Growers with large glasshouses need regular, repeatable scans of their crop. Walking the rows with a scanner takes hours and gives uneven data. They need a wheeled greenhouse patrol robot that drives the aisles by itself, carries the scanner and its computing equipment, and turns round at the row's end. Floors are concrete with joints, drip water and loose hoses. People work in the same aisles, so anyone must be able to stop the robot. Growers also want to lift off the scanning equipment in one piece, and to change a damaged wheel without opening the body.

The scanner is given: a 16-beam lidar, 109 mm in diameter and 82 mm high, with four M4 threads on an 88 mm circle, running on 12 V and 12 W. It needs a clear horizontal view all round.

The maker is a mobile-machinery firm with machining, sheet metal, welding, printing, finishing and electronics assembly. It has outside suppliers for castings, mouldings, extrusions, forgings, rubber and circuit boards.

| Target or limit | Value |
|---|---|
| Yearly volume | 300 |
| Width / length / height | at most 650 / 700 / 600 mm |
| Space to turn round | 1.0 m circle |
| Mass, equipped | at most 40 kg |
| Payload, scanning equipment and its housing included | 10 kg |
| Top speed | 3 m/s |
| Ramp, loaded | 10° |
| Hose under one wheel, to cross without losing drive | 20 mm |
| Clearance between the wheels | at least 50 mm |
| Patrol on one charge | 3 h |
| Emergency stop from top speed | within 1.5 m |
| Protection; air temperature | IP22; 5 to 40 °C |

---

**1. What the aisle asks of each wheel**

I size the drive at the 40 kg limit, so each of four wheels carries 40 × 9.81 / 4 = 98 N. A 10° ramp needs 68 N in all. On a 165 mm tyre that is 1.4 N·m a wheel. Top speed is 3 / 0.0825 = 36 rad/s, or 347 rpm.

**2. Turning inside one metre**

Front steering loses. With a 452 mm wheelbase and 35° of lock, the outer front wheel runs on a radius of 452 / sin 35° = 788 mm, a 1.6 m circle. I drive the two sides at different speeds, so the robot turns on the spot. Its 617 × 580 mm envelope sweeps an 847 mm circle.

The price is tyre scrub. At a friction of 0.8, each tyre resists with 78 N sideways. With a track of 490 mm this takes up to 78 × 226 / 245 = 72 N of drive, or 6.0 N·m a wheel if all four are loaded alike. Scrub sets the motor, not the ramp.

**3. A motor in every hub**

Inboard gearmotors would need a reduction and a chain to each sprung wheel, all in dripping water. I choose direct-drive outer-rotor hub motors of 7 N·m rated, 11 N·m peak and 350 rpm. At 0.6 N·m per ampere the rating takes 11.7 A.

- Two sealed 6002 bearings, 74 mm apart between centres, carry each hub. If a spin throws the whole weight onto one diagonal, a tyre's side force doubles to 157 N, which puts opposite loads of 157 × 82.5 / 74 = 175 N on the two.
- The outer rings see a turning load, so they are pressed and bonded. One bearing is held both ways; a wave washer preloads the other.
- The axle is 42CrMo4. Two flats, 13 mm across, take the motor's torque into a clamp on the arm, and a collar behind them keeps the axle in.
- The tyre is solid rubber. Six ribs in its bore take the torque, and two screwed rings squeeze its beads.

**4. Keeping four tyres on the floor over a hose**

A rigid four-wheeled frame lifts a wheel when another climbs a hose, and loses its drive. I give each wheel an arm on a cross axis, leading in front and trailing behind, with its own spring unit. The wheel moves 22 mm up and 8 mm down. A 20 mm hose under one wheel shares out as about 5 mm of twist at each corner, which the droop covers while little torque is needed.

The spring is 53.5 mm free and 48 mm fitted. At 14.7 N/mm it pushes with 81 N. Through levers of 57 and 104 mm this holds 44 N at the wheel, or 18 kg of sprung mass in all. Two greased O-rings on the piston damp it by friction.

The arm's two bushes stand 44 mm apart between centres. At worst, again with doubled wheel load and scrub, the arm is tilted with 196 × 0.126 + 157 × 0.118 = 43 N·m, so each bush takes about 980 N from this, or 14 MPa on 8 × 9 mm.

**5. A light tub with two stiff walls**

Arms bolted to 2 mm sheet would flex it. I put the arm loads into two 8 mm aluminium bulkheads; at equal width, such a plate is 4³ = 64 times as stiff in bending. A folded 2 mm tub joins them and holds the electronics. A welded frame would do the same work, but needs straightening before the pivots can be placed. Here, dowels place each steel corner bracket.

The bumper is a 4 mm folded plate. Its tail runs under the belly to the bulkhead, so that by estimate a hard knock bends the bolt-on blade before the tub.

**6. One moulding for both ends**

The nose has sloping facets, a light recess and screw bosses. In sheet it would need many welded seams. The same ASA moulding closes both ends, so the mould makes 600 a year. The front shows a light bar and the rear a control panel. Deck and skirts have plain bends and stay in sheet.

**7. Equipment that lifts off whole**

Mounting the computer inside the base would mean opening the body to remove it. I put it in a sheet box, 300 × 330 × 205 mm, on two T-slot rails. Two sliders guide the front, and two screws in feet outside the rear panel hold it. One round plug carries power, data and the stop circuit. The lidar stands on the roof over a 3 mm backing plate, above everything else. A 60 mm fan draws air through a filtered side vent.

**8. Energy and stopping**

The pack is 24 V and 15 Ah, 360 Wh. The box takes about 49 W through its converter. I allow 50 W for driving and the base, which gives 360 / 99 = 3.6 h.

Foam pads clamp the pack with 280 N, ten times its weight, and keep it off metal. With the skirt, pack plug and keeper off and the strap slackened, it slides out sideways.

The box has a stop button on its rear panel and another on its front, since someone ahead of the robot would have to reach over 330 mm of box to the rear one. They are in series, must both be tested before release, and each opens two channels. The drivers then switch the motor phases onto resistors, which brake without the pack. A separate chopper and a 2.2 Ω resistor under the deck take the energy of a descent when the pack is full.

**9. Drips**

The deck's sides end in drip edges, with the skirts' 14 mm lips behind them. Sponge gaskets close the deck-to-nose seams, and sealant closes the tub-to-bulkhead joints. The tub's floor corners stay open as drains. Boards are varnished.

**10. Cables**

Each 6 mm motor cable leaves through the hollow axle, rises through the arm's window and plugs into the tub's side. A wheel is held by four screws and one plug. Leads that must not be mixed up have different plugs.

**How the pieces are made**

- Tub, deck, skirts, bumpers, box and small carriers: 5052 sheet, laser cut, and folded where needed. Large blanks have their edges brushed by hand.
- Bulkheads: laser-cut 6061 plate, drilled and reamed in a jig.
- Arms: 6061 extruded section, milled and reamed. Axle caps: milled.
- Hubs, carriers, axles, pins and spring-unit fittings: turned, then milled or drilled where needed.
- Rails: sawn 6063 section.
- Noses: injection moulded. Tyres: moulded in a segmented mould whose tread walls lean so that the segments draw.
- Gaskets and battery pads: die cut.
- Bought: motors, bearings, seals, bushes, pack, lidar, computer, router, converter, fan, switches, connectors and fasteners.

**Order of assembly**

1. Build the wheels. A mandrel in the axle's tip leads the magnets over the stator.
2. Stand the bulkheads in the tub's slots, screw them and seal the joints.
3. Fit the drivers, power board and corner brackets.
4. Pin in the spring units and arms, clamp the axles and plug in the motors.
5. Fit the light, control panel, nose, tail and bumpers.
6. Lay in the battery, unplugged, and clamp it. Fit the controller, deck and rails.
7. Build the box on the bench, slide it on, screw its feet and plug it in.
8. Plug in the pack, close the skirts, and test with the wheels raised.

**Check against the brief**

| Target | Verdict |
|---|---|
| 300 a year | Met by the chosen processes; the nose and tyre need moulds |
| Size | Met: 580 wide, 617 long, 532 mm high |
| Turning circle | To be tested: the envelope sweeps 847 mm, but a spin at 40 kg may need more than the motors' peak torque |
| 40 kg | To be tested: a sum of the pieces gives about 34 kg without the holding brakes; the full payload makes it 34 − 6 + 10 = 38 kg, so the brakes must stay within 2 kg |
| 10 kg payload | Rails rated for 100 N; box and contents use about 6 kg; to be tested |
| 3 m/s | To be tested: 347 rpm is needed and the motor gives 350 at 24 V, so a low pack may fall short, and the motor then needs a faster winding |
| 10° ramp | Met for driving: 1.4 of 7 N·m; missed for holding: after an emergency stop it creeps down until holding brakes are fitted |
| 20 mm hose | To be tested: it takes 5 of the 8 mm of droop, but a hard drive uses up the droop |
| 50 mm clearance | Met: 60 mm at the hub bosses, 64 mm under the axle caps with the arms fully up |
| 3 h patrol | To be tested; 3.6 h estimated without the holding brakes, for which 360 / 3 − 99 = 21 W is left |
| Stop within 1.5 m | To be tested; 1.2 m estimated |
| IP22, 5 to 40 °C | To be tested |
| Lidar fit and view | Met: four M4 screws on its 88 mm circle hold it, and nothing stands level with its window |
| Equipment off in one piece | Met: two screws and one plug |
| Wheel change from outside | To be tested: four screws and one plug, but the elbow plug has to pass through the arm's window, which must be widened if it sticks |
| Anyone can stop it | To be tested: the buttons are only 350 and 400 mm above the floor; if people can't reach them on a moving robot, a remote stop must be added |
| Drives by itself | Not shown: computer and sensors are aboard, but the driving software has to be written and tried |

**Weak spots, all still open**

The model still lacks the holding brakes.

- There is no holding brake. On a 5° slope the stopped robot creeps at an estimated 0.27 m/s, so it must park on the level. It could still roll into someone on a ramp, so spring-applied brakes that a hand can free, and that together hold more than 68 × 0.0825 = 5.6 N·m on 10°, must be fitted and tested before release; their number, room, mass, current and leads have to be worked out, as the wheel plugs have no free pins.
- From about 3 N·m, the drive's reaction pushes one pair of arms onto the rebound stops. The ride is then harder, and no droop is left for a hose. The torque to climb one has to be worked out, and the pivots lowered if it comes to that much.
- In a spin, the drive force loads one diagonal more than the other. If that diagonal carried the whole 40 kg, each of its motors could need up to 2 × 6.0 = 12 N·m against a peak of 11, so the load on each diagonal has to be worked out, and stronger motors or a shorter wheelbase chosen if the need stays above the peak. Turning and heating must then be tested.
- While the chopper works, the controller is to hold the speed to 1.5 m/s to spare the braking resistor. That is half the speed asked for, so the buyer has yet to say whether it will do on a descent; if not, the resistor must be larger.

design.py (build123d, millimetres) builds the pieces and their assembly, and ends with product, the parts list, where each made piece names the folder of its shop programs. Its other words: bodies: what moves as one, the first standing still; joins: how the copies of a body hold; joints: a tree, each at 0 in the pose drawn; stops: copies that meet at the end of a range; loops: pins that close a linkage; rolls: how it runs on the floor; springs: their two ends; cables: drawn only; order: each copy with the way it comes from, and how far; show: about six seconds of the product at work; along: threaded on before the wire is fixed; carries: the load of its use; yearly: how many are made in a year; spec: the ratings, loads, sizes and flows of such a product; drives: what moves each axis; tools: tool points with their payload. Part 1 of 4:

FILE: design.py
"""Greenhouse patrol robot: a skid-steer base on four sprung hub motors, an equipment box and a lidar.

The nose points to -y, x is the robot's left. The body's pieces share one datum: the floor, midway between the wheels.
"""

import functools
import math

from build123d import *


# ---------------------------------------------------------------- running gear
WHEELBASE, TRACK = 452, 490
TYRE_D, TYRE_W = 165, 88
TYRE_STRETCH = 1.25  # the tyre is solid, and its bore is two in a hundred under the hub
TYRE_RIBS, RIB_R, RIB_H, RIB_FROM, BEAD_SQUEEZE = 6, 5.5, 3, 14, 1  # ribs in the bore take the torque, and the rim rings squeeze the beads
AXLE_Y, AXLE_Z = WHEELBASE / 2, TYRE_D / 2
TREAD_BLOCKS, TREAD_ROOT, SIPE = 36, 79.5, 0.8  # chevrons a side, radius and width of their floor
SIPE_FLARE = 24  # their walls lean, so that the four tread segments of the mould draw
CHEVRON = [(4, 0), (18, 7), (30, 1), (46, 1)]  # across the tread, round the tread
TREAD_GROOVES = [(-30, 1.6), (-18, 1.6), (0, 2.6), (18, 1.6), (30, 1.6)]  # place, width

# Wheel, along its axle from the tyre's middle, outward
HUB_D, HUB_HALF, HUB_BORE = 119, 38.5, 103
RING_D, RING_BORE, RING_T = 124, 98, 4
RIM_PCD, RIM_SCREWS, RIM_ANGLE = 111, 6, 15
COVER_T, COVER_IN, COVER_OUT, CAP_D = 4, -35, -51, 44
COVER_SPIGOT_L, COVER_RING, COVER_HOLE = 5, 100, 17  # spigot, the bore of its O-ring, and the hole round the axle
CORD, GLAND_DEPTH, GLAND_W = 1.5, 1.2, 2  # O-rings and their grooves
HUB_WALL, HUB_WALL_T, HUB_BEARING, HUB_TOP = 26, 4, 30, 44
HUB_POCKETS, SPOKE_W, POCKET_IN, POCKET_R = 6, 8, 23, 5.5
EDGE_BREAK = 0.3  # on cut edges that a hand meets
BEARING_BORE, BEARING_D, BEARING_W, BEARING_RING = 15, 32, 9, 20.4  # 6002-2RS C3
SEAT_PRESS, JOURNAL_PLAY = 0.024, 0.02  # the load turns round the outer rings: they are pressed (P7, held to 0.004; tight to over 50 C) with retaining compound; the inner rings slide on (f6)
SEAL_D, SEAL_W, END_CAP_D, END_CAP_W = 24, 5, 28, 4  # shaft seal to DIN 3760, and the sealing cap at the other end
AXLE_CLIP, HUB_CLIP = (14.3, 1, 2.2, 3.6), (33.7, 1.2, 3.2, 5.4)  # DIN 471 and 472: groove, thickness, width, lugs
CLIP_PLAY = 0.1
WAVE_WASHER_OD, WAVE_WASHER_ID, WAVE_WASHER_T, WAVE_WASHER_HIGH = 22, 15.2, 0.25, 0.9  # 1.6 high when free
STATOR_D, STATOR_BORE, STATOR_FROM, STATOR_TO, SLOTS, POLES, AIR_GAP = 92, 50, -20, 20, 27, 30, 0.5
MAGNET_FROM, MAGNET_TO = -23, 21
CARRIER_FACE, CARRIER_D, CARRIER_HUB, CARRIER_SEAT = -26, 54, -4, 18
STATOR_PIN, STATOR_PIN_AT, STATOR_PIN_OUT = (3, 8), -16, 2  # in a notch of the laminations, it times the teeth to the Hall board
AXLE_END, AXLE_TIP, AXLE_WAIST, AXLE_AF, AXLE_BORE, AXLE_BORE_L = -89, 42, 20, 13, 8.5, 65
AXLE_COLLAR, MANDREL_THREAD = 5, 10
CABLE_SLOT, CABLE_SLOT_W, SLEEVE = (-28.5, -27), 8, (9, 6, 20)
KEY_W, KEY_L, KEY_DEPTH, KEY_AT = 5, 16, 3, -13  # DIN 6885 A
HALL_IN, HALL_OUT, HALL_SPAN, HALL_SCREW_R, HALL_SCREW_A = 14, 49, 55, 21, 35

# Swing arm, with y and z from its axle, but those of the pivot, bracket and dowels from the body's datum
PIVOT_Y, PIVOT_Z = 122, 118
BLOCK_IN, BLOCK_OUT, HEAD_IN, HEAD_HALF, HEAD_H, HEAD_NOSE = 131, 192, 127, 16.5, 17, 11
CAP_H, CAP_GAP, CAP_SCREW_X, CAP_SCREW_Y, CAP_SEAT = 15, 0.2, (163, 185), 12, 10
WEB_ANGLE, WEB_T, BOSS_R = 16, 14, 10
BOSS_IN, BOSS_OUT, ARM_KNEE = 92.4, 145.6, 70
SEAT_END, SEAT_W, WAY_R, WAY_W, WAY_DEPTH = 152, 15.1, 19, 8, 4  # axle seat and cable way
PIN_D, BUSH_D, PIN_PLAY, PIN_GROOVE, PIN_CLIP_T = 8, 10, 0.05, 7, 0.9
BRACKET_IN, BRACKET_OUT, BRACKET_T, BRACKET_Z = 88, 150, 3, (116, 189)
DOWEL, DOWEL_Z = (4, 10), (128, 178)
DOWEL_SLOT, LEAD_IN = 6, 0.4  # the lower dowel places a bracket; the upper one only clocks it, in a slot of this length

# Spring unit, along its axis from the lower eye
SHOCK_X, EYE_Y, EYE_Z, TOP_Y, TOP_Z = 138, 10, 11, 144, 180
EYE_D, EYE_W, EYE_PIN, EYE_SLOT, EYE_COLLAR = 14, 9.6, 6, 10, 13
EYE_BUSH, TOP_BUSH = (8, 6.04, 8), (BUSH_D, PIN_D, 15)  # outside, bore as pressed in, length
BODY_FROM, BODY_D, BODY_BORE, BODY_LEDGE, BODY_TO = 15, 20, 10, 55, 62
SPRING_D, SPRING_WIRE, SPRING_COILS, SPRING_FROM, SPRING_TO, SPRING_FREE = 22, 2.8, 6, 48, 96, 53.5
SPIGOT_D, TOP_FROM, TOP_W, TOP_NECK, ROD_D, PISTON_L, STUD_L = 15.5, 85, 17.6, 100, 6, 8, 8
PISTON_RING, PISTON_GROOVES, REBOUND = 7.5, (3, 6), (9, 5.8, 3)  # bore and places of its O-rings; the rubber washer on it
DROOP, BUMP = 4.5, 12  # stroke each way

# ---------------------------------------------------------------- body
BELLY, DECK_Z, SHEET = 115, 230, 2
FLOOR_Z = BELLY + SHEET
TUB_X, TUB_Y, TUB_TOP, POD_X = 80, 215, 222.7, 152  # its sides keep off splashes from the wheels, and back the nose's top under the gasket
TUB_DROP = 6.5  # at the ends, under the hood
TUB_SEAM, TUB_TAB, SEAM_BEAD = 2.5, 19, (7, 9)  # the joint between each side and its bulkhead, the tab above it, and the fillet of sealant that shuts it
NOSE_CARRIER = [(76, 126, 3), (76, 167, 4), (117, 167, 3), (117, 213, 3), (102.5, 213, 3), (102.5, 183, 3)]  # half its outline, x and z
TENON_X, TENON_W, TENON_PLAY = 58, 16, 0.2  # the bulkheads stand in slots of the floor
BULKHEAD_Y, BULKHEAD_T, WINDOW_X, WINDOW_Z = 105, 8, 66, (128, 220)
SHELL_X, CREASE_X, CREASE_Y, CREASE_Z = 159.5, 172, 112, 190
FACET_ANGLE, SKIRT_ANGLE, SKIRT_X, SKIRT_IN = 73, 80, 158.5, 128
DRIP_Z, SKIRT_LIP, LAP_PLAY = 183, 14, 0.6  # the deck's sides end in a drip edge, and each skirt's lip rises behind it
HORN_X, HORN_Y, HOOD_Y = 120, 252, 188
GASKET, GASKET_Y, GASKET_COLLAR = (310, 10, 3), 181, 5  # soft closed-cell EPDM sponge, 20 kPa when squeezed by a third
NOSE_GAP, NOSE_HOLE = 1.3, 22  # under the deck, at the nose's back; the hole round the payload socket
NOSE_WALL, NOSE_TIP, NOSE_CHIN, NOSE_JOWL = 3, (157, -260, 224), (141, -238, 161), (153, -200, 158)
NOSE_FILLET = NOSE_WALL / 2  # in the corners between its walls
LIGHT_Y, LIGHT_Z, LIGHT_W, LIGHT_H, LENS_T = -232, 204.5, 196, 15, 2
LENS_SEAM_X, LENS_SEAM = 30, (0.3, 0.3)  # two fine seams part the light bar in three: width, depth
BROW_X, BROW_FACET = 56, (6, 2.5)  # the middle of the hood's edge is bevelled: back, down
BADGE, BADGE_DEPTH = [(65, 188), (51, 175)], 1.5
EYE_RIBS, EYE_RIB_W, EYE_RIB_H = (202, 212), 4, 1.5  # two ribs across each eye
SKID_X, SKID_D, SKID_H, SKID_STUD = 71, 15, 12, 10  # rubber buffers under the bulkheads, on which the belly grounds
BUMPER_T, BUMPER_ANGLE, BUMPER_Y, BUMPER_FOOT = 4, 45, 224, 72
BUMPER_EDGE = [(BUMPER_FOOT, 0), (BUMPER_FOOT, 7, 3), (114, 50, 4), (143, 61, 3), (140, 70, 3), (88, 72, 4), (53, 58, 4)]  # across, up the slope
BUMPER_TAIL, TAIL_WINDOW = [(TUB_X - SHEET, -210, 6), (TUB_X - SHEET, -195, 10), (48, -94, 4)], [(8, -180, 6), (28, -114, 6)]  # half outlines under the belly, x and y
BUMPER_WINDOWS = [[(-48, 10, 2), (48, 10, 2), (37, 46, 2), (-37, 46, 2)], [(63, 12, 2), (108, 58, 2), (88, 60, 2), (50, 46, 2)]]
RAIL_X, RAIL_W, RAIL_H, RAIL_Y = 116, 40, 15, (-175, 205)
RAIL_SLOT, RAIL_LIP, RAIL_GROOVE, RAIL_DEPTH, RAIL_SEAT = 6.2, 1.6, 12, 7, 5  # slot 6 of the 20 series
BATTERY, STRAP_X, STRAP_FOOT, LIP_H = (190, 150, 62), 75, 96, 22
PAD, PAD_AT, PAD_SQUEEZE = (56, 16, 5), (45, 63), 1.5  # firm closed-cell EPDM sponge with a slip film, 80 kPa at this squeeze: 70 N a pad
PAD_GAP, PAD_EDGE = PAD[2] - PAD_SQUEEZE, 12  # between pack and metal all round; from the pack's edge to the middle of a side pad
PULL, PULL_Z, PULL_T = (30, 84, 20), 26, 1.5  # the webbing loop on the pack's end
INLET_AT, INLET, INLET_EAR = (-106, 87), (20, 12, 20), 16  # the pack's socket, on the side where it goes in
BATTERY_Z = FLOOR_Z + PAD_GAP
STRAP_Z = BATTERY_Z + BATTERY[2] + PAD_GAP
KEEPER_X, STRAP_Y = BATTERY[0] / 2 + PAD_GAP, BATTERY[1] / 2 + PAD_GAP
RESISTOR, RESISTOR_X, RESISTOR_PITCH = (80, 150, 10), -110, (68, 120)  # the braking resistor hangs under the deck and the right rail, which take its heat
RESISTOR_CORE, RESISTOR_FLANGE, THERMOSTAT, RESISTOR_STUD = 54, 3, (16, 8), 12
PAYLOAD_SOCKET = (50, 166)  # on the open deck behind the box
WHEEL_SOCKET, ELBOW_AT, ELBOW_L = (160, 162), 29, 17  # y and z on the tub's side; the plug's outlet
PANEL_X = {"button": 36, "meter": 0, "charge": -36}
METER, METER_PLAY = (23, 10.5), 0.4  # the display's case, and the room that its cut-out gives it

# ---------------------------------------------------------------- equipment box
BOX_W, BOX_FRONT, BOX_REAR, BOX_H, SHOULDER, SKIN = 300, -205, 125, 205, 65, 1.5
BOX_Z = DECK_Z + RAIL_H
ROOF_Z = BOX_Z + BOX_H
BOX_SCREW_X, BOX_FLANGE, SKIN_SLOT = 136, 19, 15
VENT_Y, VENT_Z, VENT_L, VENT_H, VENT_ROWS, VENT_PITCH = 30, 416, 170, 60, 7, 7
FAN_AT, FAN_S, FAN_T, FAN_P = (60, 390), 60, 15, 50
STOP_AT, RESET_AT, ANTENNA_AT, ANTENNA_STUD = (-105, 400), (-105, 352), (-25, 400), 12
FRONT_STOP_AT = (0, 350)  # its contacts lie above the computer
GLAND_AT = (PAYLOAD_SOCKET[0], 308)
SLIDER_Y, FOOT_Y, FOOT_W = -160, 137, 18  # the box slides onto its rails, and two feet behind it are screwed down
TRAY_X, TRAY_Y, BUFFER_H = 136, (-190, 106), 15
TRAY_Z = BOX_Z + SHEET + BUFFER_H + SHEET
LIDAR_Y, LIDAR_D, LIDAR_BASE, LIDAR_WINDOW, LIDAR_CAP = -40, 109, 21, 42, 19
LIDAR_PCD, LIDAR_LEAD, LIDAR_PLATE = 88, 30, (250, 110, 3)

# Bought equipment on the tray: place, size, places of its sockets across its back
UNITS = {
    "Computer": ((-45, -115), (150, 110, 55), (-50, -20, 15, 50)),
    "Router": ((90, -130), (60, 80, 26), (-18, 0, 18)),
    "Converter": ((95, 0), (56, 64, 32), (0,)),
    "Lidar interface": ((-97, 20), (56, 50, 28), (-18, 0, 18)),
    "Inertial sensor": ((-28, 14), (36, 36, 22), (0,)),
}
EAR, EAR_T, PORT_Z, PORT_L = 10, 2, 13, 28  # a booted RJ45 plug stands out so far

# Connectors: leads that could be mixed up differ in their poles
MICRO_FIT, XH = {"Small loom": 4, "Loom": 6, "Large loom": 8}, {"Two-pole": 2, "Three-pole": 3, "Signal": 4, "Link": 8}
# Length, width, height of the socket, height with the plug in
PLUGS = {"Battery": (16, 8.2, 12, 22), "Power": (10.2, 5.2, 9, 16), "Resistor": (15, 5.2, 9, 16), "Motor": (30, 9, 10, 18),
         **{kind: (1.5 * n + 4, 8, 10, 18) for kind, n in MICRO_FIT.items()}, **{kind: (2.5 * n + 2.4, 5.8, 7, 10) for kind, n in XH.items()}}
# The pins of each kind of socket: x, y, hole, pad
SOCKET_PINS = {
    "Battery": [(x, 0, 4.5, 6.6) for x in (-3.6, 3.6)] + [(0, 3.2, 1, 1.6)],
    "Power": [(x, 0, 2.7, 4.4) for x in (-2.5, 2.5)],
    "Resistor": [(x, 0, 2.7, 4.4) for x in (-4.8, 0.2)] + [(5, y, 0.9, 1.6) for y in (-1, 1)],
    "Motor": [(x, 1.5, 2, 4) for x in (-11, 0, 11)] + [(2.5 * k, -3, 0.9, 1.6) for k in range(-2, 3)],
    **{kind: [(3 * (k - (n / 2 - 1) / 2), y, 1.1, 2.2) for y in (-1.5, 1.5) for k in range(n // 2)] for kind, n in MICRO_FIT.items()},
    **{kind: [(2.5 * (k - (n - 1) / 2), 0, 1, 1.8) for k in range(n)] for kind, n in XH.items()},
}

# Boards: size, mounting holes, connectors (kind, x, y)
PCB_T, POST, BOARD_HOLE = 1.6, 8, 3.2
BOARDS = {
    "Driver board": ((72, 104), [(x, y) for x in (-28, 28) for y in (-30, 30)], {"J1": ("Power", -16, 30), "J2": ("Motor", 0, -30), "J3": ("Signal", 14, 30)}),
    "Power board": ((50, 184), [(x, y) for x in (-20, 20) for y in (-86, 0, 86)],
                    {"J1": ("Battery", 0, 16), **{f"J{k + 2}": ("Power", 11.5 * (k - 1.5), -77) for k in range(4)},
                     "J6": ("Loom", -10, 72), "J7": ("Link", 0, 85), "J8": ("Large loom", 10, 72), "J9": ("Resistor", 4, -88.3)}),
    "Control board": ((90, 60), [(x, y) for x in (-40, 40) for y in (-25, 25)],
                      {"J1": ("Link", 32, 0), "J2": ("Signal", 26, -24), "J3": ("Signal", -26, -24), "J4": ("Signal", 26, 24), "J5": ("Signal", -26, 24),
                       "J6": ("Two-pole", 0, -24), "J7": ("Three-pole", -38, 0)}),
    "Light board": ((196, 14), [(-64, 0), (64, 0)], {"J1": ("Two-pole", 0, 0)}),
    "Fuse board": ((90, 50), [(x, y) for x in (-40, 40) for y in (-20, 20)],
                   {"J1": ("Loom", -26, 18), "J2": ("Small loom", 26, -18), "J3": ("Large loom", -26, -18), "J4": ("Two-pole", 9, -19), "J5": ("Two-pole", -5, -19),
                    "J6": ("Two-pole", 26, 19), "J7": ("Signal", 11, 19), "J8": ("Three-pole", -6, 19)}),
}
DRIVER_AT, POWER_X, FUSE_AT, RECEIVER_X, RECEIVER = (39, 158), 125, (30, 62), -60, (22, 34, 12)
LIGHT_POST, PANEL_POST, MAIN_FUSE_AT = 10, 14, (0, -3)

# ---------------------------------------------------------------- fasteners
CLEAR = {3: 3.4, 4: 4.5, 5: 5.5}
PITCH = {3: 0.5, 4: 0.7, 5: 0.8, 6: 1}
CLINCH = {3: (4.2, 6.3, 1.5), 4: (5.4, 7.9, 2), 5: (6.4, 8.7, 2)}  # hole, body, height
POST_D, INSERT_D, INSERT_L = 4.2, 5, 8
DARK, BRIGHT = "blackened stainless steel", "stainless steel"  # all screws are A2, and go in with medium threadlocker
SCREWS = {
    "Rim screw": ("ISO7380", 4, 12, DARK), "Cover screw": ("ISO7380", 4, 16, DARK), "Hall screw": ("ISO7380", 3, 6, BRIGHT), "Cap screw": ("ISO4762", 5, 25, DARK),
    "Bracket screw": ("ISO7380", 5, 12, DARK), "Floor screw": ("ISO7380", 4, 10, DARK), "Skirt screw": ("ISO7380", 4, 12, DARK), "Deck screw": ("ISO7380", 4, 10, BRIGHT),
    "Nose screw": ("ISO7380", 4, 10, DARK), "Bumper screw": ("ISO7380", 5, 8, DARK), "Rail screw": ("ISO4762", 4, 16, BRIGHT), "Strap screw": ("ISO7380", 4, 10, DARK),
    "Board screw": ("ISO7380", 3, 6, BRIGHT), "Panel screw": ("ISO7380", 3, 6, DARK), "Box screw": ("ISO7380", 5, 8, BRIGHT), "Side screw": ("ISO7380", 4, 6, DARK),
    "Skin screw": ("ISO7380", 4, 6, DARK), "Vent screw": ("ISO7380", 3, 6, BRIGHT), "Tray screw": ("ISO7380", 4, 6, BRIGHT), "Unit screw": ("ISO7380", 3, 6, BRIGHT),
    "Fan screw": ("ISO7380", 4, 20, DARK), "Lidar screw": ("ISO7380", 4, 12, BRIGHT), "Carrier screw": ("ISO7380", 4, 6, DARK), "Keeper screw": ("ISO7380", 4, 6, BRIGHT),
    "Skid screw": ("ISO7380", 4, 16, DARK),
}
NUTS = {"Bumper nut": 5, "Carrier nut": 4, "Strap nut": 4, "Keeper nut": 4, "Floor nut": 4, "Side nut": 4, "Vent nut": 3, "Unit nut": 3}
POSTS = {"Board post": POST, "Light post": LIGHT_POST, "Panel post": PANEL_POST}
UP, DOWN, LEFT, RIGHT, FORE, AFT = (0, 0, 1), (0, 0, -1), (1, 0, 0), (-1, 0, 0), (0, -1, 0), (0, 1, 0)
STANDING = (Align.CENTER, Align.CENTER, Align.MIN)
HANGING = (Align.CENTER, Align.CENTER, Align.MAX)


def sin(degrees):
    return math.sin(math.radians(degrees))


def cos(degrees):
    return math.cos(math.radians(degrees))


def tan(degrees):
    return math.tan(math.radians(degrees))


def seat(point, way):
    """A place whose z axis points out of the work, as a screw's head does."""
    return Location(Plane(point, z_dir=way))


def both_sides(spots):
    """Seats at the given (point, way) on the left, and at their images on the right."""
    return [seat((s * p[0], p[1], p[2]), (s * w[0], w[1], w[2])) for s in (1, -1) for p, w in spots]


def behind(seats, depth):
    """The seats on the far side of work so deep, facing the other way."""
    return [s * Pos(0, 0, -depth) * Rot(180, 0, 0) for s in seats]


def both_ends(seats):
    return [end * s for end in ENDS for s in seats]


ENDS = [Location(), Rot(0, 0, 180)]  # front, rear
BULKHEAD_MID = BULKHEAD_Y - BULKHEAD_T / 2

# Screw seats at the front end; the rear end has the same
FLOOR_SCREWS = both_sides([((100, -BULKHEAD_MID, BELLY), DOWN)])
SKID_SCREWS = both_sides([((x, -BULKHEAD_MID, BELLY - BUMPER_T), DOWN) for x in (24, 40)])  # through the bumper's tail and the floor into the bulkhead
SKIDS = both_sides([((SKID_X, -BULKHEAD_MID, BELLY), DOWN)])
SKIRT_SCREWS = both_sides([((140, -BULKHEAD_MID, BELLY - SHEET), DOWN)])
TAB_SCREWS = both_sides([((TUB_X + 13, -BULKHEAD_Y - SHEET, TUB_TOP - 9), FORE)])
BRACKET_MID = (BRACKET_IN + BRACKET_OUT) / 2
BRACKET_HOLES = [(x, z) for x in (-17, 17) for z in (140, 178)]
BRACKET_SCREWS = both_sides([((BRACKET_MID + x, -BULKHEAD_Y - BRACKET_T, z), FORE) for x, z in BRACKET_HOLES])
BRACKET_DOWELS = both_sides([((BRACKET_MID, -BULKHEAD_Y, z), FORE) for z in DOWEL_Z])
DECK_SCREWS = both_sides([((78, -BULKHEAD_MID, DECK_Z), UP)])
RAIL_SCREWS = both_sides([((RAIL_X, -BULKHEAD_MID, DECK_Z + RAIL_SEAT), UP)])
BUMPER_SCREWS = both_sides([((x, -200, BELLY - BUMPER_T), DOWN) for x in (26, 52)])
NOSE_SCREWS = both_sides([((108, -TUB_Y, z), AFT) for z in (205, 177)])  # they hold the nose on its carrier, and go in on the bench
CARRIER_SCREWS = both_sides([((60, -TUB_Y - SHEET, 146), FORE)])  # reached from the front, under the chin

INLET_SCREWS = [seat((INLET_AT[0] + s * INLET_EAR, INLET_AT[1], FLOOR_Z + SHEET), UP) for s in (-1, 1)]
STRAP_SCREWS = both_ends(both_sides([((PAD_AT[0] + 10, 6 - STRAP_FOOT, BELLY), DOWN)]))
KEEPER_SCREWS = [seat((-KEEPER_X - 14, y, BELLY), DOWN) for y in (-30, 30)]
RESISTOR_PLACE = Pos(RESISTOR_X, 0, DECK_Z - SHEET) * Rot(0, 180, 0)
RESISTOR_HOLES = [Pos(sx * RESISTOR_PITCH[0] / 2, sy * RESISTOR_PITCH[1] / 2) for sx in (-1, 1) for sy in (-1, 1)]
RESISTOR_STUDS = [RESISTOR_PLACE * hole for hole in RESISTOR_HOLES]

# Screw seats of the box
SHOULDER_WAY = (0, -sin(45), cos(45))
FRONT_SCREWS = both_sides([((BOX_SCREW_X, BOX_FRONT, z), FORE) for z in (276, 357)])
SKIN_SCREWS = FRONT_SCREWS + both_sides([((BOX_SCREW_X, BOX_FRONT + s, ROOF_Z - SHOULDER + s), SHOULDER_WAY) for s in (15, 50)] + [((BOX_SCREW_X, y, ROOF_Z), UP) for y in (-110, 95)])
REAR_SCREWS = both_sides([((BOX_SCREW_X, BOX_REAR, z), AFT) for z in (276, 420)])
SIDE_SCREWS = both_sides([((BOX_W / 2, y, 281), LEFT) for y in (-160, 60)])
VENT_SCREWS = [seat((-BOX_W / 2 - SKIN, VENT_Y + y, VENT_Z + z), RIGHT) for y in (6 - VENT_L / 2, VENT_L / 2 - 6) for z in (8 - VENT_H / 2, VENT_H / 2 - 8)]
SLIDER_SCREWS, FOOT_SCREWS = (both_sides([((RAIL_X, y, BOX_Z + SHEET), UP)]) for y in (SLIDER_Y, FOOT_Y))
BOX_SCREWS = SLIDER_SCREWS + FOOT_SCREWS
BUFFERS = both_sides([((60, y, BOX_Z + SHEET), UP) for y in (-178, 95)])
TRAY_SCREWS = [s * Pos(0, 0, BUFFER_H + SHEET) for s in BUFFERS]
FAN_SCREWS = [seat((FAN_AT[0] + x * FAN_P / 2, BOX_REAR, FAN_AT[1] + z * FAN_P / 2), AFT) for x in (-1, 1) for z in (-1, 1)]
LIDAR_HOLES = [(LIDAR_PCD / 2 * cos(a), LIDAR_PCD / 2 * sin(a)) for a in (45, 135, 225, 315)]
LIDAR_SCREWS = [seat((x, LIDAR_Y + y, ROOF_Z - SKIN - LIDAR_PLATE[2]), DOWN) for x, y in LIDAR_HOLES]


def ear_holes(size):
    return [(s * (size[0] + EAR) / 2, y) for s in (-1, 1) for y in ((-35, 35) if size[1] > 100 else (0,))]


UNIT_SCREWS = [seat((at[0] + x, at[1] + y, TRAY_Z + EAR_T), UP) for at, size, _ in UNITS.values() for x, y in ear_holes(size)]

# Where the boards lie, and the posts under them
BOARD_PLACES = {
    "Driver board": both_ends([Pos(s * DRIVER_AT[0], -DRIVER_AT[1], BELLY + POST) for s in (1, -1)]),
    "Power board": [Pos(POWER_X, 0, BELLY + POST)],
    "Control board": [Pos(0, 0, STRAP_Z + POST)],
    "Fuse board": [Pos(*FUSE_AT, TRAY_Z - SHEET + POST)],
    "Light board": [Location(Plane((0, SHEET - TUB_Y - LIGHT_POST, LIGHT_Z), LEFT, FORE))],
}
PANEL_PLACE = Location(Plane((0, TUB_Y - SHEET + PANEL_POST, LIGHT_Z), RIGHT, AFT))


def board_holes(*names):
    return [place * Pos(x, y) for name in names for place in BOARD_PLACES[name] for x, y in BOARDS[name][1]]


PANEL_HOLES = [PANEL_PLACE * Pos(x, y) for x, y in BOARDS["Light board"][1]]

# ---------------------------------------------------------------- the four corners
CORNERS = {"front left": (1, -1), "front right": (-1, -1), "rear left": (1, 1), "rear right": (-1, 1)}
EYE_AT = (AXLE_Y - EYE_Y, AXLE_Z + EYE_Z)
SHOCK_L = math.dist(EYE_AT, (TOP_Y, TOP_Z))
WHEELS = [Location(Plane((sx * TRACK / 2, sy * AXLE_Y, AXLE_Z), UP, (sx, 0, 0))) for sx, sy in CORNERS.values()]
SHOCKS = [Location(Plane((sx * SHOCK_X, sy * EYE_AT[0], EYE_AT[1]), LEFT, (0, sy * (TOP_Y - EYE_AT[0]), TOP_Z - EYE_AT[1]))) for sx, sy in CORNERS.values()]
ARMS = [end * Pos(0, -AXLE_Y, AXLE_Z) for end in ENDS]
WHEEL_SOCKETS = [Location(Plane((sx * (TUB_X - SHEET), sy * WHEEL_SOCKET[0], WHEEL_SOCKET[1]), DOWN, (sx, 0, 0))) for sx, sy in CORNERS.values()]
RIM_HOLES = [Rot(0, 0, RIM_ANGLE + 360 * k / RIM_SCREWS) * Pos(RIM_PCD / 2, 0) for k in range(RIM_SCREWS)]
RIB_ANGLE, RIB_AT = RIM_ANGLE + 180 / RIM_SCREWS, HUB_D / 2 + RIB_R - RIB_H  # the ribs lie between the rim screws
HALL_HOLES = [(HALL_SCREW_R * cos(HALL_SCREW_A), s * HALL_SCREW_R * sin(HALL_SCREW_A)) for s in (-1, 1)]
WINDING_ENDS = [((STATOR_D / 2 - 9) * cos(k * 360 / SLOTS), (STATOR_D / 2 - 9) * sin(k * 360 / SLOTS)) for k in (-1, 0, 1)]
PHASE_WIRES, WIRE_HOLE, WINDING_PIN, WINDING_HOLE = [(31, 6 * k) for k in (-1, 0, 1)], 2.15, 1.5, 1.8
HALL_PLACE = Pos(0, 0, CARRIER_FACE) * Rot(180, 0, 0)
CAP_HOLES = [(x, s * CAP_SCREW_Y) for x in CAP_SCREW_X for s in (-1, 1)]


def at_corners(x, y, z, way=LEFT):
    """One seat at each corner; y is measured from the middle, and way is as on the left."""
    return [seat((sx * x, sy * y, z), (sx * way[0], way[1], way[2])) for sx, sy in CORNERS.values()]


def arm_angle(stroke):
    """Degrees by which an arm rises when its spring unit is shortened by stroke."""
    low, high = math.dist(EYE_AT, (PIVOT_Y, PIVOT_Z)), math.dist((TOP_Y, TOP_Z), (PIVOT_Y, PIVOT_Z))
    between = lambda length: math.degrees(math.acos((low**2 + high**2 - length**2) / (2 * low * high)))
    return between(SHOCK_L) - between(SHOCK_L - stroke)


# ---------------------------------------------------------------- features
def rounded(points):
    """The corners (x, y) or (x, y, radius) of a closed outline as (start, middle, end) of their arcs."""
    corners = []
    for before, here, after in zip(points[-1:] + points[:-1], points, points[1:] + points[:1]):
        p = Vector(*here[:2])
        if len(here) == 2:
            corners.append((p, None, p))
            continue
        u, v = (Vector(*before[:2]) - p).normalized(), (Vector(*after[:2]) - p).normalized()
        half = u.get_angle(v) / 2
        corners.append((p + u * (here[2] / tan(half)), p + (u + v).normalized() * (here[2] / sin(half) - here[2]), p + v * (here[2] / tan(half))))
    return corners


def outline(points, plane=Plane.XY):
    """A face on the plane through the points; a third number rounds that corner."""
    corners, edges = rounded(list(points)), []
    for (start, middle, end), following in zip(corners, corners[1:] + corners[:1]):
        if middle is not None:
            edges.append(Edge.make_three_point_arc(start, middle, end))
        if (following[0] - end).length > 1e-6:
            edges.append(Edge.make_line(end, following[0]))
    return plane * Face(Wire(edges))


def symmetric(half):
    return list(half) + [(-p[0], *p[1:]) for p in reversed(half)]


def rectangle(x0, y0, x1, y1, *radius):
    return [(x0, y0, *radius), (x1, y0, *radius), (x1, y1, *radius), (x0, y1, *radius)]


def pad(points, plane, height, mode=Mode.ADD):
    extrude(outline(points, plane), amount=height, dir=plane.z_dir, mode=mode)


def spin(points):
    """Revolves a half section (radius, z) about z."""
    revolve(outline(points, Plane.XZ), Axis.Z)


def relief(r, low, high, reach=10):
    """A turned groove, from its floor at r outward; inward, if reach is negative."""
    revolve(outline(rectangle(r, low, r + reach, high), Plane.XZ), Axis.Z, mode=Mode.SUBTRACT)


def bend(flat, a, b, angle, t, r):
    """Bends sheet along the edge from a to b of a flat, up for a positive angle; gives the plane of the flange, which lies to the edge's left."""
    a, b, up = flat.from_local_coords(a), flat.from_local_coords(b), flat.z_dir
    along = (b - a).normalized()
    axis = Axis(a + up * (t + r), along) if angle > 0 else Axis(a - up * r, -along)
    revolve(Face(Wire.make_polygon([a, b, b + up * t, a + up * t])), axis, abs(angle))
    turned = lambda v: v.rotate(Axis((0, 0, 0), axis.direction), abs(angle))
    return Plane(axis.position + turned((a + b) / 2 - axis.position), along, turned(up))


def drill(seats, d, depth, start=0):
    """Holes under the seats, from start to start + depth below them."""
    with Locations(*[s * Pos(0, 0, -start) for s in seats]):
        Cylinder(d / 2, depth, align=HANGING, mode=Mode.SUBTRACT)


def tap(seats, d, depth, start=0):
    """Blind coarse threads, drilled three pitches deeper."""
    drill(seats, d - PITCH[d], depth + 3 * PITCH[d], start)
    drill(seats, d, depth, start)


def lead_in(seats, d, size=LEAD_IN):
    with Locations(*seats):
        Cone(d / 2, d / 2 + size, size, align=HANGING, mode=Mode.SUBTRACT)


def faceted(planes, inset=0, radius=0):
    """What lies behind all the planes, within the room of the nose; radius rounds its edges."""
    with BuildPart() as solid:
        with Locations((0, -190, 180)):
            Box(400, 200, 200)
        for plane in planes:
            split(bisect_by=plane.offset(-inset - radius), keep=Keep.BOTTOM)
        if radius:
            offset(amount=radius, kind=Kind.ARC)
    return solid.part


def facet(a, b, c, way):
    """The plane through three points that looks roughly that way."""
    normal = (Vector(b) - Vector(a)).cross(Vector(c) - Vector(a))
    return Plane(a, z_dir=normal if normal.dot(Vector(way)) > 0 else -normal)


def slope(a, b, way):
    """The plane along x through two points (y, z)."""
    return facet((0, *a), (0, *b), (1, *a), way)


def across(planes):
    """The planes' images on the right side."""
    flip = lambda v: (-v.X, v.Y, v.Z)
    return [Plane(flip(p.origin), z_dir=flip(p.z_dir)) for p in planes]


def level(z):
    return Plane.XY.offset(z)


# ================================================================ wheel
def crown(z):
    """The tyre's radius at z: flat in the middle, falling to the shoulders."""
    return TYRE_D / 2 - max(abs(z) - 16, 0) * tan(5)


BEAD = HUB_HALF + BEAD_SQUEEZE


def tyre_section():
    seat_r, ring_r, half = HUB_D / 2 - TYRE_STRETCH, RING_D / 2 + 0.2, TYRE_W / 2
    side = [(seat_r, BEAD), (ring_r, BEAD), (ring_r, half - 2), (70, half + 0.3, 12), (crown(half - 2), half - 2, 8)]
    tread = []
    for z, w in TREAD_GROOVES:
        tread += [(crown(z - w / 2), z - w / 2), (TREAD_ROOT - 0.4, z - w / 4), (TREAD_ROOT - 0.4, z + w / 4), (crown(z + w / 2), z + w / 2)]
    return [(p[0], -p[1], *p[2:]) for p in side] + tread + side[::-1]


def chevrons():
    """One cutter for each groove across the tread; those of the two sides point opposite ways."""
    band = lambda w: [(y - 4 - w / 2, z) for z, y in CHEVRON] + [(y - 4 + w / 2, z) for z, y in reversed(CHEVRON)]
    cutter = Solid.make_loft([outline(band(SIPE + 2 * h * tan(SIPE_FLARE)), Plane.YZ.offset(TREAD_ROOT + h)).outer_wire() for h in (0, 4)], ruled=True)
    return [Rot(0, 0, 360 * k / TREAD_BLOCKS) * Rot(flip, 0, 0) * cutter for k in range(TREAD_BLOCKS) for flip in (0, 180)]


@functools.cache
def make_tyre():
    with BuildPart() as tyre:
        spin(tyre_section())
        add(chevrons(), mode=Mode.SUBTRACT)
        with BuildSketch(level(RIB_FROM + 1)):
            with PolarLocations(RIB_AT - TYRE_STRETCH, TYRE_RIBS, RIB_ANGLE):
                Circle(RIB_R)
            Circle(HUB_D / 2, mode=Mode.INTERSECT)
        extrude(amount=BEAD - RIB_FROM - 1)
    return tyre.part


HUB_MOUTH = COVER_T - HUB_HALF
HUB_FLOOR, HUB_SEAT = HUB_BEARING + BEARING_W, (BEARING_D - SEAT_PRESS) / 2
END_CAP_AT, HUB_HOLE = HUB_TOP - END_CAP_W, END_CAP_D - 2
HUB_OUTSIDE = [(HUB_D / 2 - 0.5, HUB_MOUTH), (HUB_D / 2, HUB_MOUTH + 0.5), (HUB_D / 2, HUB_HALF - 1), (HUB_D / 2 - 1, HUB_HALF),
               (CAP_D / 2 - 1, HUB_HALF), (CAP_D / 2 - 1, HUB_TOP - 2), (CAP_D / 2 - 3, HUB_TOP)]
HUB_INSIDE = [(HUB_BORE / 2 + 0.5, HUB_MOUTH), (HUB_BORE / 2, HUB_MOUTH + 1.2), (HUB_BORE / 2, MAGNET_TO), (HUB_BORE / 2 - 2, MAGNET_TO), (HUB_BORE / 2 - 2, HUB_WALL),
              (BEARING_D / 2 + 0.5, HUB_WALL), (HUB_SEAT, HUB_WALL + 0.5), (HUB_SEAT, HUB_FLOOR), (HUB_HOLE / 2, HUB_FLOOR)]
HUB_END = [(END_CAP_D / 2 + 0.3, HUB_TOP), (END_CAP_D / 2, HUB_TOP - 0.7), (END_CAP_D / 2, END_CAP_AT), (HUB_HOLE / 2, END_CAP_AT)]
HUB_GROOVE = (HUB_CLIP[0] / 2, HUB_BEARING - HUB_CLIP[1] - CLIP_PLAY, HUB_BEARING)  # radius, from, to
RIM_THREAD = 10


def hub_pocket():
    """One of the pockets between the spokes, on the x axis."""
    with BuildSketch() as pocket:
        Circle(RING_BORE / 2 - 1)
        Circle(POCKET_IN, mode=Mode.SUBTRACT)
        half = 180 / HUB_POCKETS
        tip = SPOKE_W / 2 / sin(half)
        add(outline([(tip, 0), (tip + 60, -60 * tan(half)), (tip + 60, 60 * tan(half))]), mode=Mode.INTERSECT)
        fillet(pocket.vertices(), POCKET_R)
    return pocket.sketch


def make_hub_shell():
    """Its bearing lies between a shoulder and a circlip, and takes the wheel's side load both ways."""
    with BuildPart() as shell:
        spin(HUB_OUTSIDE + HUB_END + HUB_INSIDE[::-1])
        relief(*HUB_GROOVE, -2)
        with BuildSketch(level(HUB_WALL + HUB_WALL_T)):
            with PolarLocations(0, HUB_POCKETS, RIM_ANGLE):
                add(hub_pocket())
        extrude(amount=HUB_TOP, mode=Mode.SUBTRACT)
        chamfer(shell.edges(Select.LAST).group_by(Axis.Z)[-1], EDGE_BREAK)
        with Locations((0, 0, RIB_FROM)):
            with PolarLocations(RIB_AT, TYRE_RIBS, RIB_ANGLE):
                Cylinder(RIB_R, HUB_TOP, align=STANDING, mode=Mode.SUBTRACT)
        tap([Pos(0, 0, HUB_HALF) * h for h in RIM_HOLES], 4, RIM_THREAD)
        tap(behind(RIM_HOLES, -HUB_MOUTH), 4, RIM_THREAD)
    return shell.part


COVER_SPIGOT, COVER_TOP = HUB_BORE / 2 - 0.05, HUB_MOUTH + COVER_SPIGOT_L
COVER_LIP = COVER_IN - BEARING_W
SEAL_AT = COVER_LIP - SEAL_W - 0.5
COVER_FACE = [(CAP_D / 2 - 2, COVER_OUT), (CAP_D / 2, COVER_OUT + 2), (CAP_D / 2, -HUB_HALF - 5), (CAP_D / 2 + 2, -HUB_HALF - 3), (RING_BORE / 2 - 2, -HUB_HALF - 2),
              (RING_BORE / 2 - 0.1, -HUB_HALF - 1.5), (RING_BORE / 2 - 0.1, -HUB_HALF), (HUB_D / 2 - 0.5, -HUB_HALF), (HUB_D / 2, 0.5 - HUB_HALF)]
COVER_BACK = [(COVER_SPIGOT - 0.4, COVER_TOP), (COVER_SPIGOT, COVER_TOP - 0.4), (COVER_SPIGOT, HUB_MOUTH), (HUB_D / 2, HUB_MOUTH)]
COVER_BORE = [(COVER_SPIGOT - 4, COVER_TOP), (COVER_SPIGOT - 4, COVER_IN), (BEARING_D / 2 + 0.5, COVER_IN), (HUB_SEAT, COVER_IN - 0.5), (HUB_SEAT, COVER_LIP),
              (SEAL_D / 2 + 0.3, COVER_LIP), (SEAL_D / 2, COVER_LIP - 0.7), (SEAL_D / 2, SEAL_AT), (COVER_HOLE / 2, SEAL_AT), (COVER_HOLE / 2, COVER_OUT)]
COVER_RING_AT = COVER_TOP - 1.2 - GLAND_W / 2
COVER_GROOVE = (HUB_BORE / 2 - GLAND_DEPTH, COVER_RING_AT - GLAND_W / 2, COVER_RING_AT + GLAND_W / 2)


def make_hub_cover():
    """An O-ring seals its spigot, and a lip seal behind the bearing runs on the axle."""
    with BuildPart() as cover:
        spin(COVER_FACE + COVER_BACK[::-1] + COVER_BORE)
        relief(*COVER_GROOVE)
        drill(RIM_HOLES, CLEAR[4], 50)
    return cover.part


RING_OUTSIDE = [(RING_D / 2 - 1, RING_T), (RING_D / 2, RING_T - 1), (RING_D / 2, 0)]
RING_INSIDE = [(RING_BORE / 2 + 2, RING_T), (RING_BORE / 2, RING_T - 2), (RING_BORE / 2, 0)]


def make_rim_ring():
    with BuildPart() as ring:
        spin(RING_OUTSIDE + RING_INSIDE[::-1])
        drill([Pos(0, 0, RING_T) * h for h in RIM_HOLES], CLEAR[4], RING_T)
    return ring.part


JOURNAL = (BEARING_BORE - JOURNAL_PLAY) / 2
WAIST_FROM = COVER_IN + WAVE_WASHER_HIGH
FLAT_FROM, FLAT_TO = AXLE_END + AXLE_COLLAR, BLOCK_OUT - TRACK / 2
AXLE_INNER = [(JOURNAL - 0.54, AXLE_END), (JOURNAL - 0.04, AXLE_END + 1), (JOURNAL - 0.04, FLAT_TO + 0.5), (JOURNAL, FLAT_TO + 1), (JOURNAL, WAIST_FROM), (AXLE_WAIST / 2, WAIST_FROM)]
AXLE_OUTER = [(JOURNAL - 0.5, AXLE_TIP), (JOURNAL, AXLE_TIP - 0.5), (JOURNAL, HUB_BEARING), (CARRIER_SEAT / 2 - 0.5, HUB_BEARING), (CARRIER_SEAT / 2 - 0.02, HUB_BEARING - 0.5),
              (CARRIER_SEAT / 2 - 0.02, CARRIER_FACE), (AXLE_WAIST / 2, CARRIER_FACE)]
AXLE_GROOVE = (AXLE_CLIP[0] / 2, HUB_FLOOR, HUB_FLOOR + AXLE_CLIP[1] + CLIP_PLAY)


def make_axle():
    """A shoulder and a circlip hold the outer bearing; the wave washer only preloads the other. A rubber sleeve in its bore seals and grips the cable."""
    with BuildPart() as axle:
        spin([(0, AXLE_END)] + AXLE_INNER + AXLE_OUTER[::-1] + [(0, AXLE_TIP)])
        relief(*AXLE_GROOVE)
        tap([Pos(0, 0, AXLE_TIP)], 6, MANDREL_THREAD)  # for the mandrel that leads the magnets over the stator
        floor = AXLE_END + AXLE_BORE_L
        revolve(outline([(0, AXLE_END), (AXLE_BORE / 2, AXLE_END), (AXLE_BORE / 2, floor), (0, floor + 0.3 * AXLE_BORE)], Plane.XZ), Axis.Z, mode=Mode.SUBTRACT)
        lead_in([seat((0, 0, AXLE_END), DOWN)], AXLE_BORE)
        with Locations(*[(s * (AXLE_AF / 2 + 2), 0, FLAT_TO) for s in (-1, 1)]):  # two flats take the torque, and the collar that they leave keeps the axle in its clamp
            Box(4, 20, FLAT_TO - FLAT_FROM, align=HANGING, mode=Mode.SUBTRACT)
        with BuildSketch(Plane.YZ):
            SlotCenterPoint((0, sum(CABLE_SLOT) / 2), (0, CABLE_SLOT[1]), CABLE_SLOT_W)
        extrude(amount=AXLE_WAIST, mode=Mode.SUBTRACT)
        with BuildSketch(Plane.YZ.offset(KEY_DEPTH - CARRIER_SEAT / 2)):
            with Locations((0, KEY_AT)):
                SlotOverall(KEY_L, KEY_W, rotation=90)
        extrude(amount=-KEY_W, mode=Mode.SUBTRACT)
    return axle.part


CARRIER_R = STATOR_BORE / 2 - 0.03  # room for the bond
KEYWAY_TO = CARRIER_SEAT / 2 + 2.3
CARRIER_OUTSIDE = [(CARRIER_R - 0.5, STATOR_TO), (CARRIER_R, STATOR_TO - 0.5), (CARRIER_R, STATOR_FROM), (CARRIER_D / 2, STATOR_FROM), (CARRIER_D / 2, CARRIER_FACE)]
CARRIER_INSIDE = [(CARRIER_R - 4, STATOR_TO), (CARRIER_R - 4, CARRIER_HUB), (CARRIER_SEAT / 2 + 0.5, CARRIER_HUB), (CARRIER_SEAT / 2, CARRIER_HUB - 0.5), (CARRIER_SEAT / 2, CARRIER_FACE)]
HALL_SEATS = [HALL_PLACE * Pos(x, y) for x, y in HALL_HOLES]
STATOR_PIN_SEAT, STATOR_PIN_IN = seat((0, CARRIER_R, STATOR_PIN_AT), AFT), STATOR_PIN[1] - STATOR_PIN_OUT


def make_stator_carrier():
    with BuildPart() as carrier:
        spin(CARRIER_OUTSIDE + CARRIER_INSIDE[::-1])
        lead_in([HALL_PLACE], CARRIER_SEAT)
        pad(rectangle(-KEYWAY_TO, -KEY_W / 2, 0, KEY_W / 2), level(CARRIER_FACE), CARRIER_HUB - CARRIER_FACE, Mode.SUBTRACT)
        tap(HALL_SEATS, 3, 6)
        drill([STATOR_PIN_SEAT], STATOR_PIN[0], STATOR_PIN_IN + 1)
    return carrier.part


# ================================================================ suspension
BOSS_AT = (AXLE_Y - PIVOT_Y, PIVOT_Z - AXLE_Z)
WEB_ROOT = BOSS_AT[0] - (BOSS_AT[1] - BOSS_R / cos(WEB_ANGLE)) / tan(WEB_ANGLE)  # the web's underside is tangent to the boss
WEB = Plane((0, WEB_ROOT, 0), LEFT, (0, -sin(WEB_ANGLE), cos(WEB_ANGLE)))
ARM_PLAN = [(HEAD_IN, -45), (BLOCK_OUT, -45), (BLOCK_OUT, 7), (BOSS_OUT, ARM_KNEE, 8), (BOSS_OUT, 110), (BOSS_IN, 110), (BOSS_IN, ARM_KNEE + 6), (HEAD_IN, 6, 8)]
ARM_WINDOWS = [
    [(SHOCK_X - EYE_SLOT / 2, -14, 3.2), (SHOCK_X + EYE_SLOT / 2, -14, 3.2), (SHOCK_X + EYE_SLOT / 2, 12), (149, 42, 4), (130, ARM_KNEE, 4), (105, ARM_KNEE, 4), (SHOCK_X - EYE_SLOT / 2, 14)],
    [(152, 12, 3.2), (178, 12, 3.2), (157, 40, 3.2)],
]
AXLE_IN = TRACK / 2 + AXLE_END
EYE_THREAD, COLLAR_DEPTH = 11, BEARING_BORE / 2 + 0.2


def arm_section():
    """The extruded section: head, sloping web and pivot boss."""
    on_web = lambda s, n: (WEB_ROOT + s * cos(WEB_ANGLE) - n * sin(WEB_ANGLE), s * sin(WEB_ANGLE) + n * cos(WEB_ANGLE))
    length = (BOSS_AT[0] - WEB_ROOT) * cos(WEB_ANGLE) + BOSS_AT[1] * sin(WEB_ANGLE)
    meets_head = (HEAD_H - WEB_T * cos(WEB_ANGLE)) / sin(WEB_ANGLE)
    return [(-HEAD_HALF, 0), (WEB_ROOT, 0), (*on_web(length + BOSS_R, 0), BOSS_R), (*on_web(length + BOSS_R, 2 * BOSS_R), BOSS_R), (*on_web(length - 5, 2 * BOSS_R), 8),
            (*on_web(length - 16, WEB_T), 6), (*on_web(meets_head, WEB_T), 6), (-5, HEAD_H, 3), (-HEAD_HALF, HEAD_NOSE, 1)]


def axle_seat():
    return outline(rectangle(SEAT_END, -SEAT_W / 2, BLOCK_OUT + 10, SEAT_W / 2, 3.2))


def collar_pocket():
    """The deeper end of the seat, in which the axle's collar lies."""
    return outline(rectangle(SEAT_END, -SEAT_W / 2, AXLE_IN + AXLE_COLLAR + 0.3, SEAT_W / 2, 3.2))


def cable_way():
    """The groove in which the motor's cable turns back from the axle's end."""
    with BuildSketch() as way:
        SlotArc(CenterArc((AXLE_IN, WAY_R), WAY_R, 165, 105, mode=Mode.PRIVATE), WAY_W)
    return way.sketch

@functools.cache
def make_left_arm():
    with BuildPart() as arm:
        pad(arm_section(), Plane.YZ.offset(BOSS_IN), BLOCK_OUT - BOSS_IN)
        pad(ARM_PLAN, WEB.offset(-5), 40, Mode.INTERSECT)
        for window in ARM_WINDOWS:
            pad(window, WEB.offset(-5), 40, Mode.SUBTRACT)
        extrude(axle_seat(), amount=AXLE_AF / 2, dir=UP, mode=Mode.SUBTRACT)
        extrude(collar_pocket(), amount=COLLAR_DEPTH, dir=UP, mode=Mode.SUBTRACT)
        extrude(cable_way(), amount=WAY_DEPTH, dir=UP, mode=Mode.SUBTRACT)
        screws = [Pos(x, y, CAP_SEAT) for x, y in CAP_HOLES]
        drill(screws, CLEAR[5], CAP_SEAT)
        drill(screws, 10, HEAD_H, -HEAD_H)
        mouths = [seat((BOSS_OUT, *BOSS_AT), LEFT), seat((BOSS_IN, *BOSS_AT), RIGHT)]
        drill(mouths[:1], BUSH_D, BOSS_OUT - BOSS_IN)
        lead_in(mouths, BUSH_D)
        eye = [seat((HEAD_IN, EYE_Y, EYE_Z), RIGHT)]
        drill(eye, EYE_PIN, SHOCK_X - HEAD_IN)
        tap(eye, 5, EYE_THREAD, SHOCK_X + EYE_SLOT / 2 - HEAD_IN)
    return arm.part


def make_right_arm():
    with BuildPart() as arm:
        mirror(make_left_arm(), Plane.YZ)
    return arm.part


CAP_PLAN = rectangle(BLOCK_IN, -HEAD_HALF, BLOCK_OUT, HEAD_HALF, 1.5)


@functools.cache
def make_left_cap():
    with BuildPart() as cap:
        pad(CAP_PLAN, level(-CAP_H), CAP_H - CAP_GAP)  # the gap lets the screws squeeze the axle's flats
        extrude(axle_seat(), amount=AXLE_AF / 2, dir=DOWN, mode=Mode.SUBTRACT)
        extrude(collar_pocket(), amount=COLLAR_DEPTH, dir=DOWN, mode=Mode.SUBTRACT)
        extrude(cable_way(), amount=WAY_DEPTH, dir=DOWN, mode=Mode.SUBTRACT)
        drill([Pos(x, y) for x, y in CAP_HOLES], 5, CAP_H)
    return cap.part


def make_right_cap():
    with BuildPart() as cap:
        mirror(make_left_cap(), Plane.YZ)
    return cap.part


BRACKET_HALF = (BRACKET_OUT - BRACKET_IN) / 2
BRACKET_PINS = [(PIVOT_Y, PIVOT_Z), (TOP_Y, TOP_Z)]


def make_bracket():
    """A channel on the bulkhead, whose cheeks carry the arm's pin and the spring unit's."""
    (low, high), flat, root = BRACKET_Z, BRACKET_HALF - 2 * BRACKET_T, BULKHEAD_Y + 2 * BRACKET_T
    middle = (low + high) / 2
    cheek = [(low, 0), (low, 2), (PIVOT_Z - 9, 5, 4), (PIVOT_Z - 9, PIVOT_Y + 9 - root, 8), (TOP_Z - 12, TOP_Y - 6 - root, 4), (TOP_Z - 8, TOP_Y + 9 - root, 8), (high, TOP_Y + 9 - root, 8), (high, 0)]
    with BuildPart() as bracket:
        pad(rectangle(-flat, low, flat, high), Plane.XZ, BRACKET_T)
        for s in (1, -1):
            side = bend(Plane.XZ, (s * flat, middle + s * (high - middle)), (s * flat, middle - s * (high - middle)), 90, BRACKET_T, BRACKET_T)
            pad([(s * (middle - p[0]), *p[1:]) for p in cheek], side, BRACKET_T)
        drill([seat((x, 0, z), AFT) for x, z in BRACKET_HOLES], CLEAR[5], BRACKET_T)
        dowel, pins = [seat((0, 0, DOWEL_Z[0]), AFT)], both_sides([((BRACKET_HALF, BULKHEAD_Y - y, z), LEFT) for y, z in BRACKET_PINS])
        drill(dowel, DOWEL[0], BRACKET_T)
        lead_in(dowel, DOWEL[0])
        with BuildSketch(Plane.XZ):
            with Locations((0, DOWEL_Z[1])):
                SlotOverall(DOWEL_SLOT, DOWEL[0], rotation=90)
        extrude(amount=BRACKET_T, mode=Mode.SUBTRACT)
        chamfer(bracket.edges(Select.LAST).group_by(Axis.Y)[-1], LEAD_IN)
        drill(pins, PIN_D, BRACKET_T)
        lead_in(pins, PIN_D)
    return bracket.part


PIN_R = (PIN_D - PIN_PLAY) / 2
PIN_GRIP = 2 * BRACKET_HALF + 0.8
PIN_END = -PIN_GRIP - 3
PIN_OUTSIDE = [(PIN_R - 0.6, PIN_END), (PIN_R, PIN_END + 1), (PIN_R, 0), (6, 0), (6, 2)]
PIN_SLOT = PIN_CLIP_T + 0.05
PIN_CLIPS = (PIN_GRIP, BRACKET_OUT - SHOCK_X + TOP_W / 2 + 0.3)  # from the head: the arm's pin has its clip behind the bracket, the spring unit's beside the eye


def make_pivot_pin():
    with BuildPart() as pin:
        spin([(0, PIN_END)] + PIN_OUTSIDE + [(0, 2)])
        for grip in PIN_CLIPS:
            relief(PIN_GROOVE / 2, -grip - PIN_SLOT, -grip)  # DIN 6799 7
    return pin.part


EYE_STUD = BODY_FROM + STUD_L
EYE_RELIEF = (5.2, BODY_FROM, BODY_FROM + 2.5)  # radius, from, to; the stud is M12 x 1
EYE_OUTSIDE = [(5.3, EYE_STUD), (6, EYE_STUD - 0.7), (6, BODY_FROM), (EYE_D / 2, BODY_FROM)]


def flats(width, low, high):
    with Locations(*[(s * (width / 2 + 5), 0, low) for s in (-1, 1)]):
        Box(10, 30, high - low, align=STANDING, mode=Mode.SUBTRACT)


def make_shock_eye():
    with BuildPart() as eye:
        spin([(0, EYE_STUD)] + EYE_OUTSIDE + [(EYE_D / 2, -EYE_D / 2, EYE_D / 2 - 2), (0, -EYE_D / 2)])
        relief(*EYE_RELIEF)
        flats(EYE_W, -EYE_D, EYE_COLLAR)
        mouth = [seat((EYE_W / 2, 0, 0), LEFT)]
        drill(mouth, EYE_BUSH[0], EYE_W)
        lead_in(mouth, EYE_BUSH[0])
    return eye.part


BODY_LOW = [(7.5, BODY_FROM), (BODY_D / 2, BODY_FROM + 6), (BODY_D / 2, SPRING_FROM - 3), (SPRING_D / 2, SPRING_FROM - 3), (SPRING_D / 2, SPRING_FROM)]
BODY_HIGH = [(SPIGOT_D / 2 - 0.5, BODY_TO), (SPIGOT_D / 2, BODY_TO - 0.5), (SPIGOT_D / 2, SPRING_FROM)]
BODY_THREAD, GUIDE_D, GUIDE_DEPTH, LEDGE_HOLE = STUD_L + 2, 8, 5.5, 6.5
BODY_RUNOUT, BODY_VENT = BODY_FROM + BODY_THREAD + 1.5, 1.5
BODY_INSIDE = [(5.5, BODY_FROM), (5.5, BODY_RUNOUT), (BODY_BORE / 2, BODY_RUNOUT + 1.5), (BODY_BORE / 2, BODY_LEDGE), (LEDGE_HOLE / 2, BODY_LEDGE)]
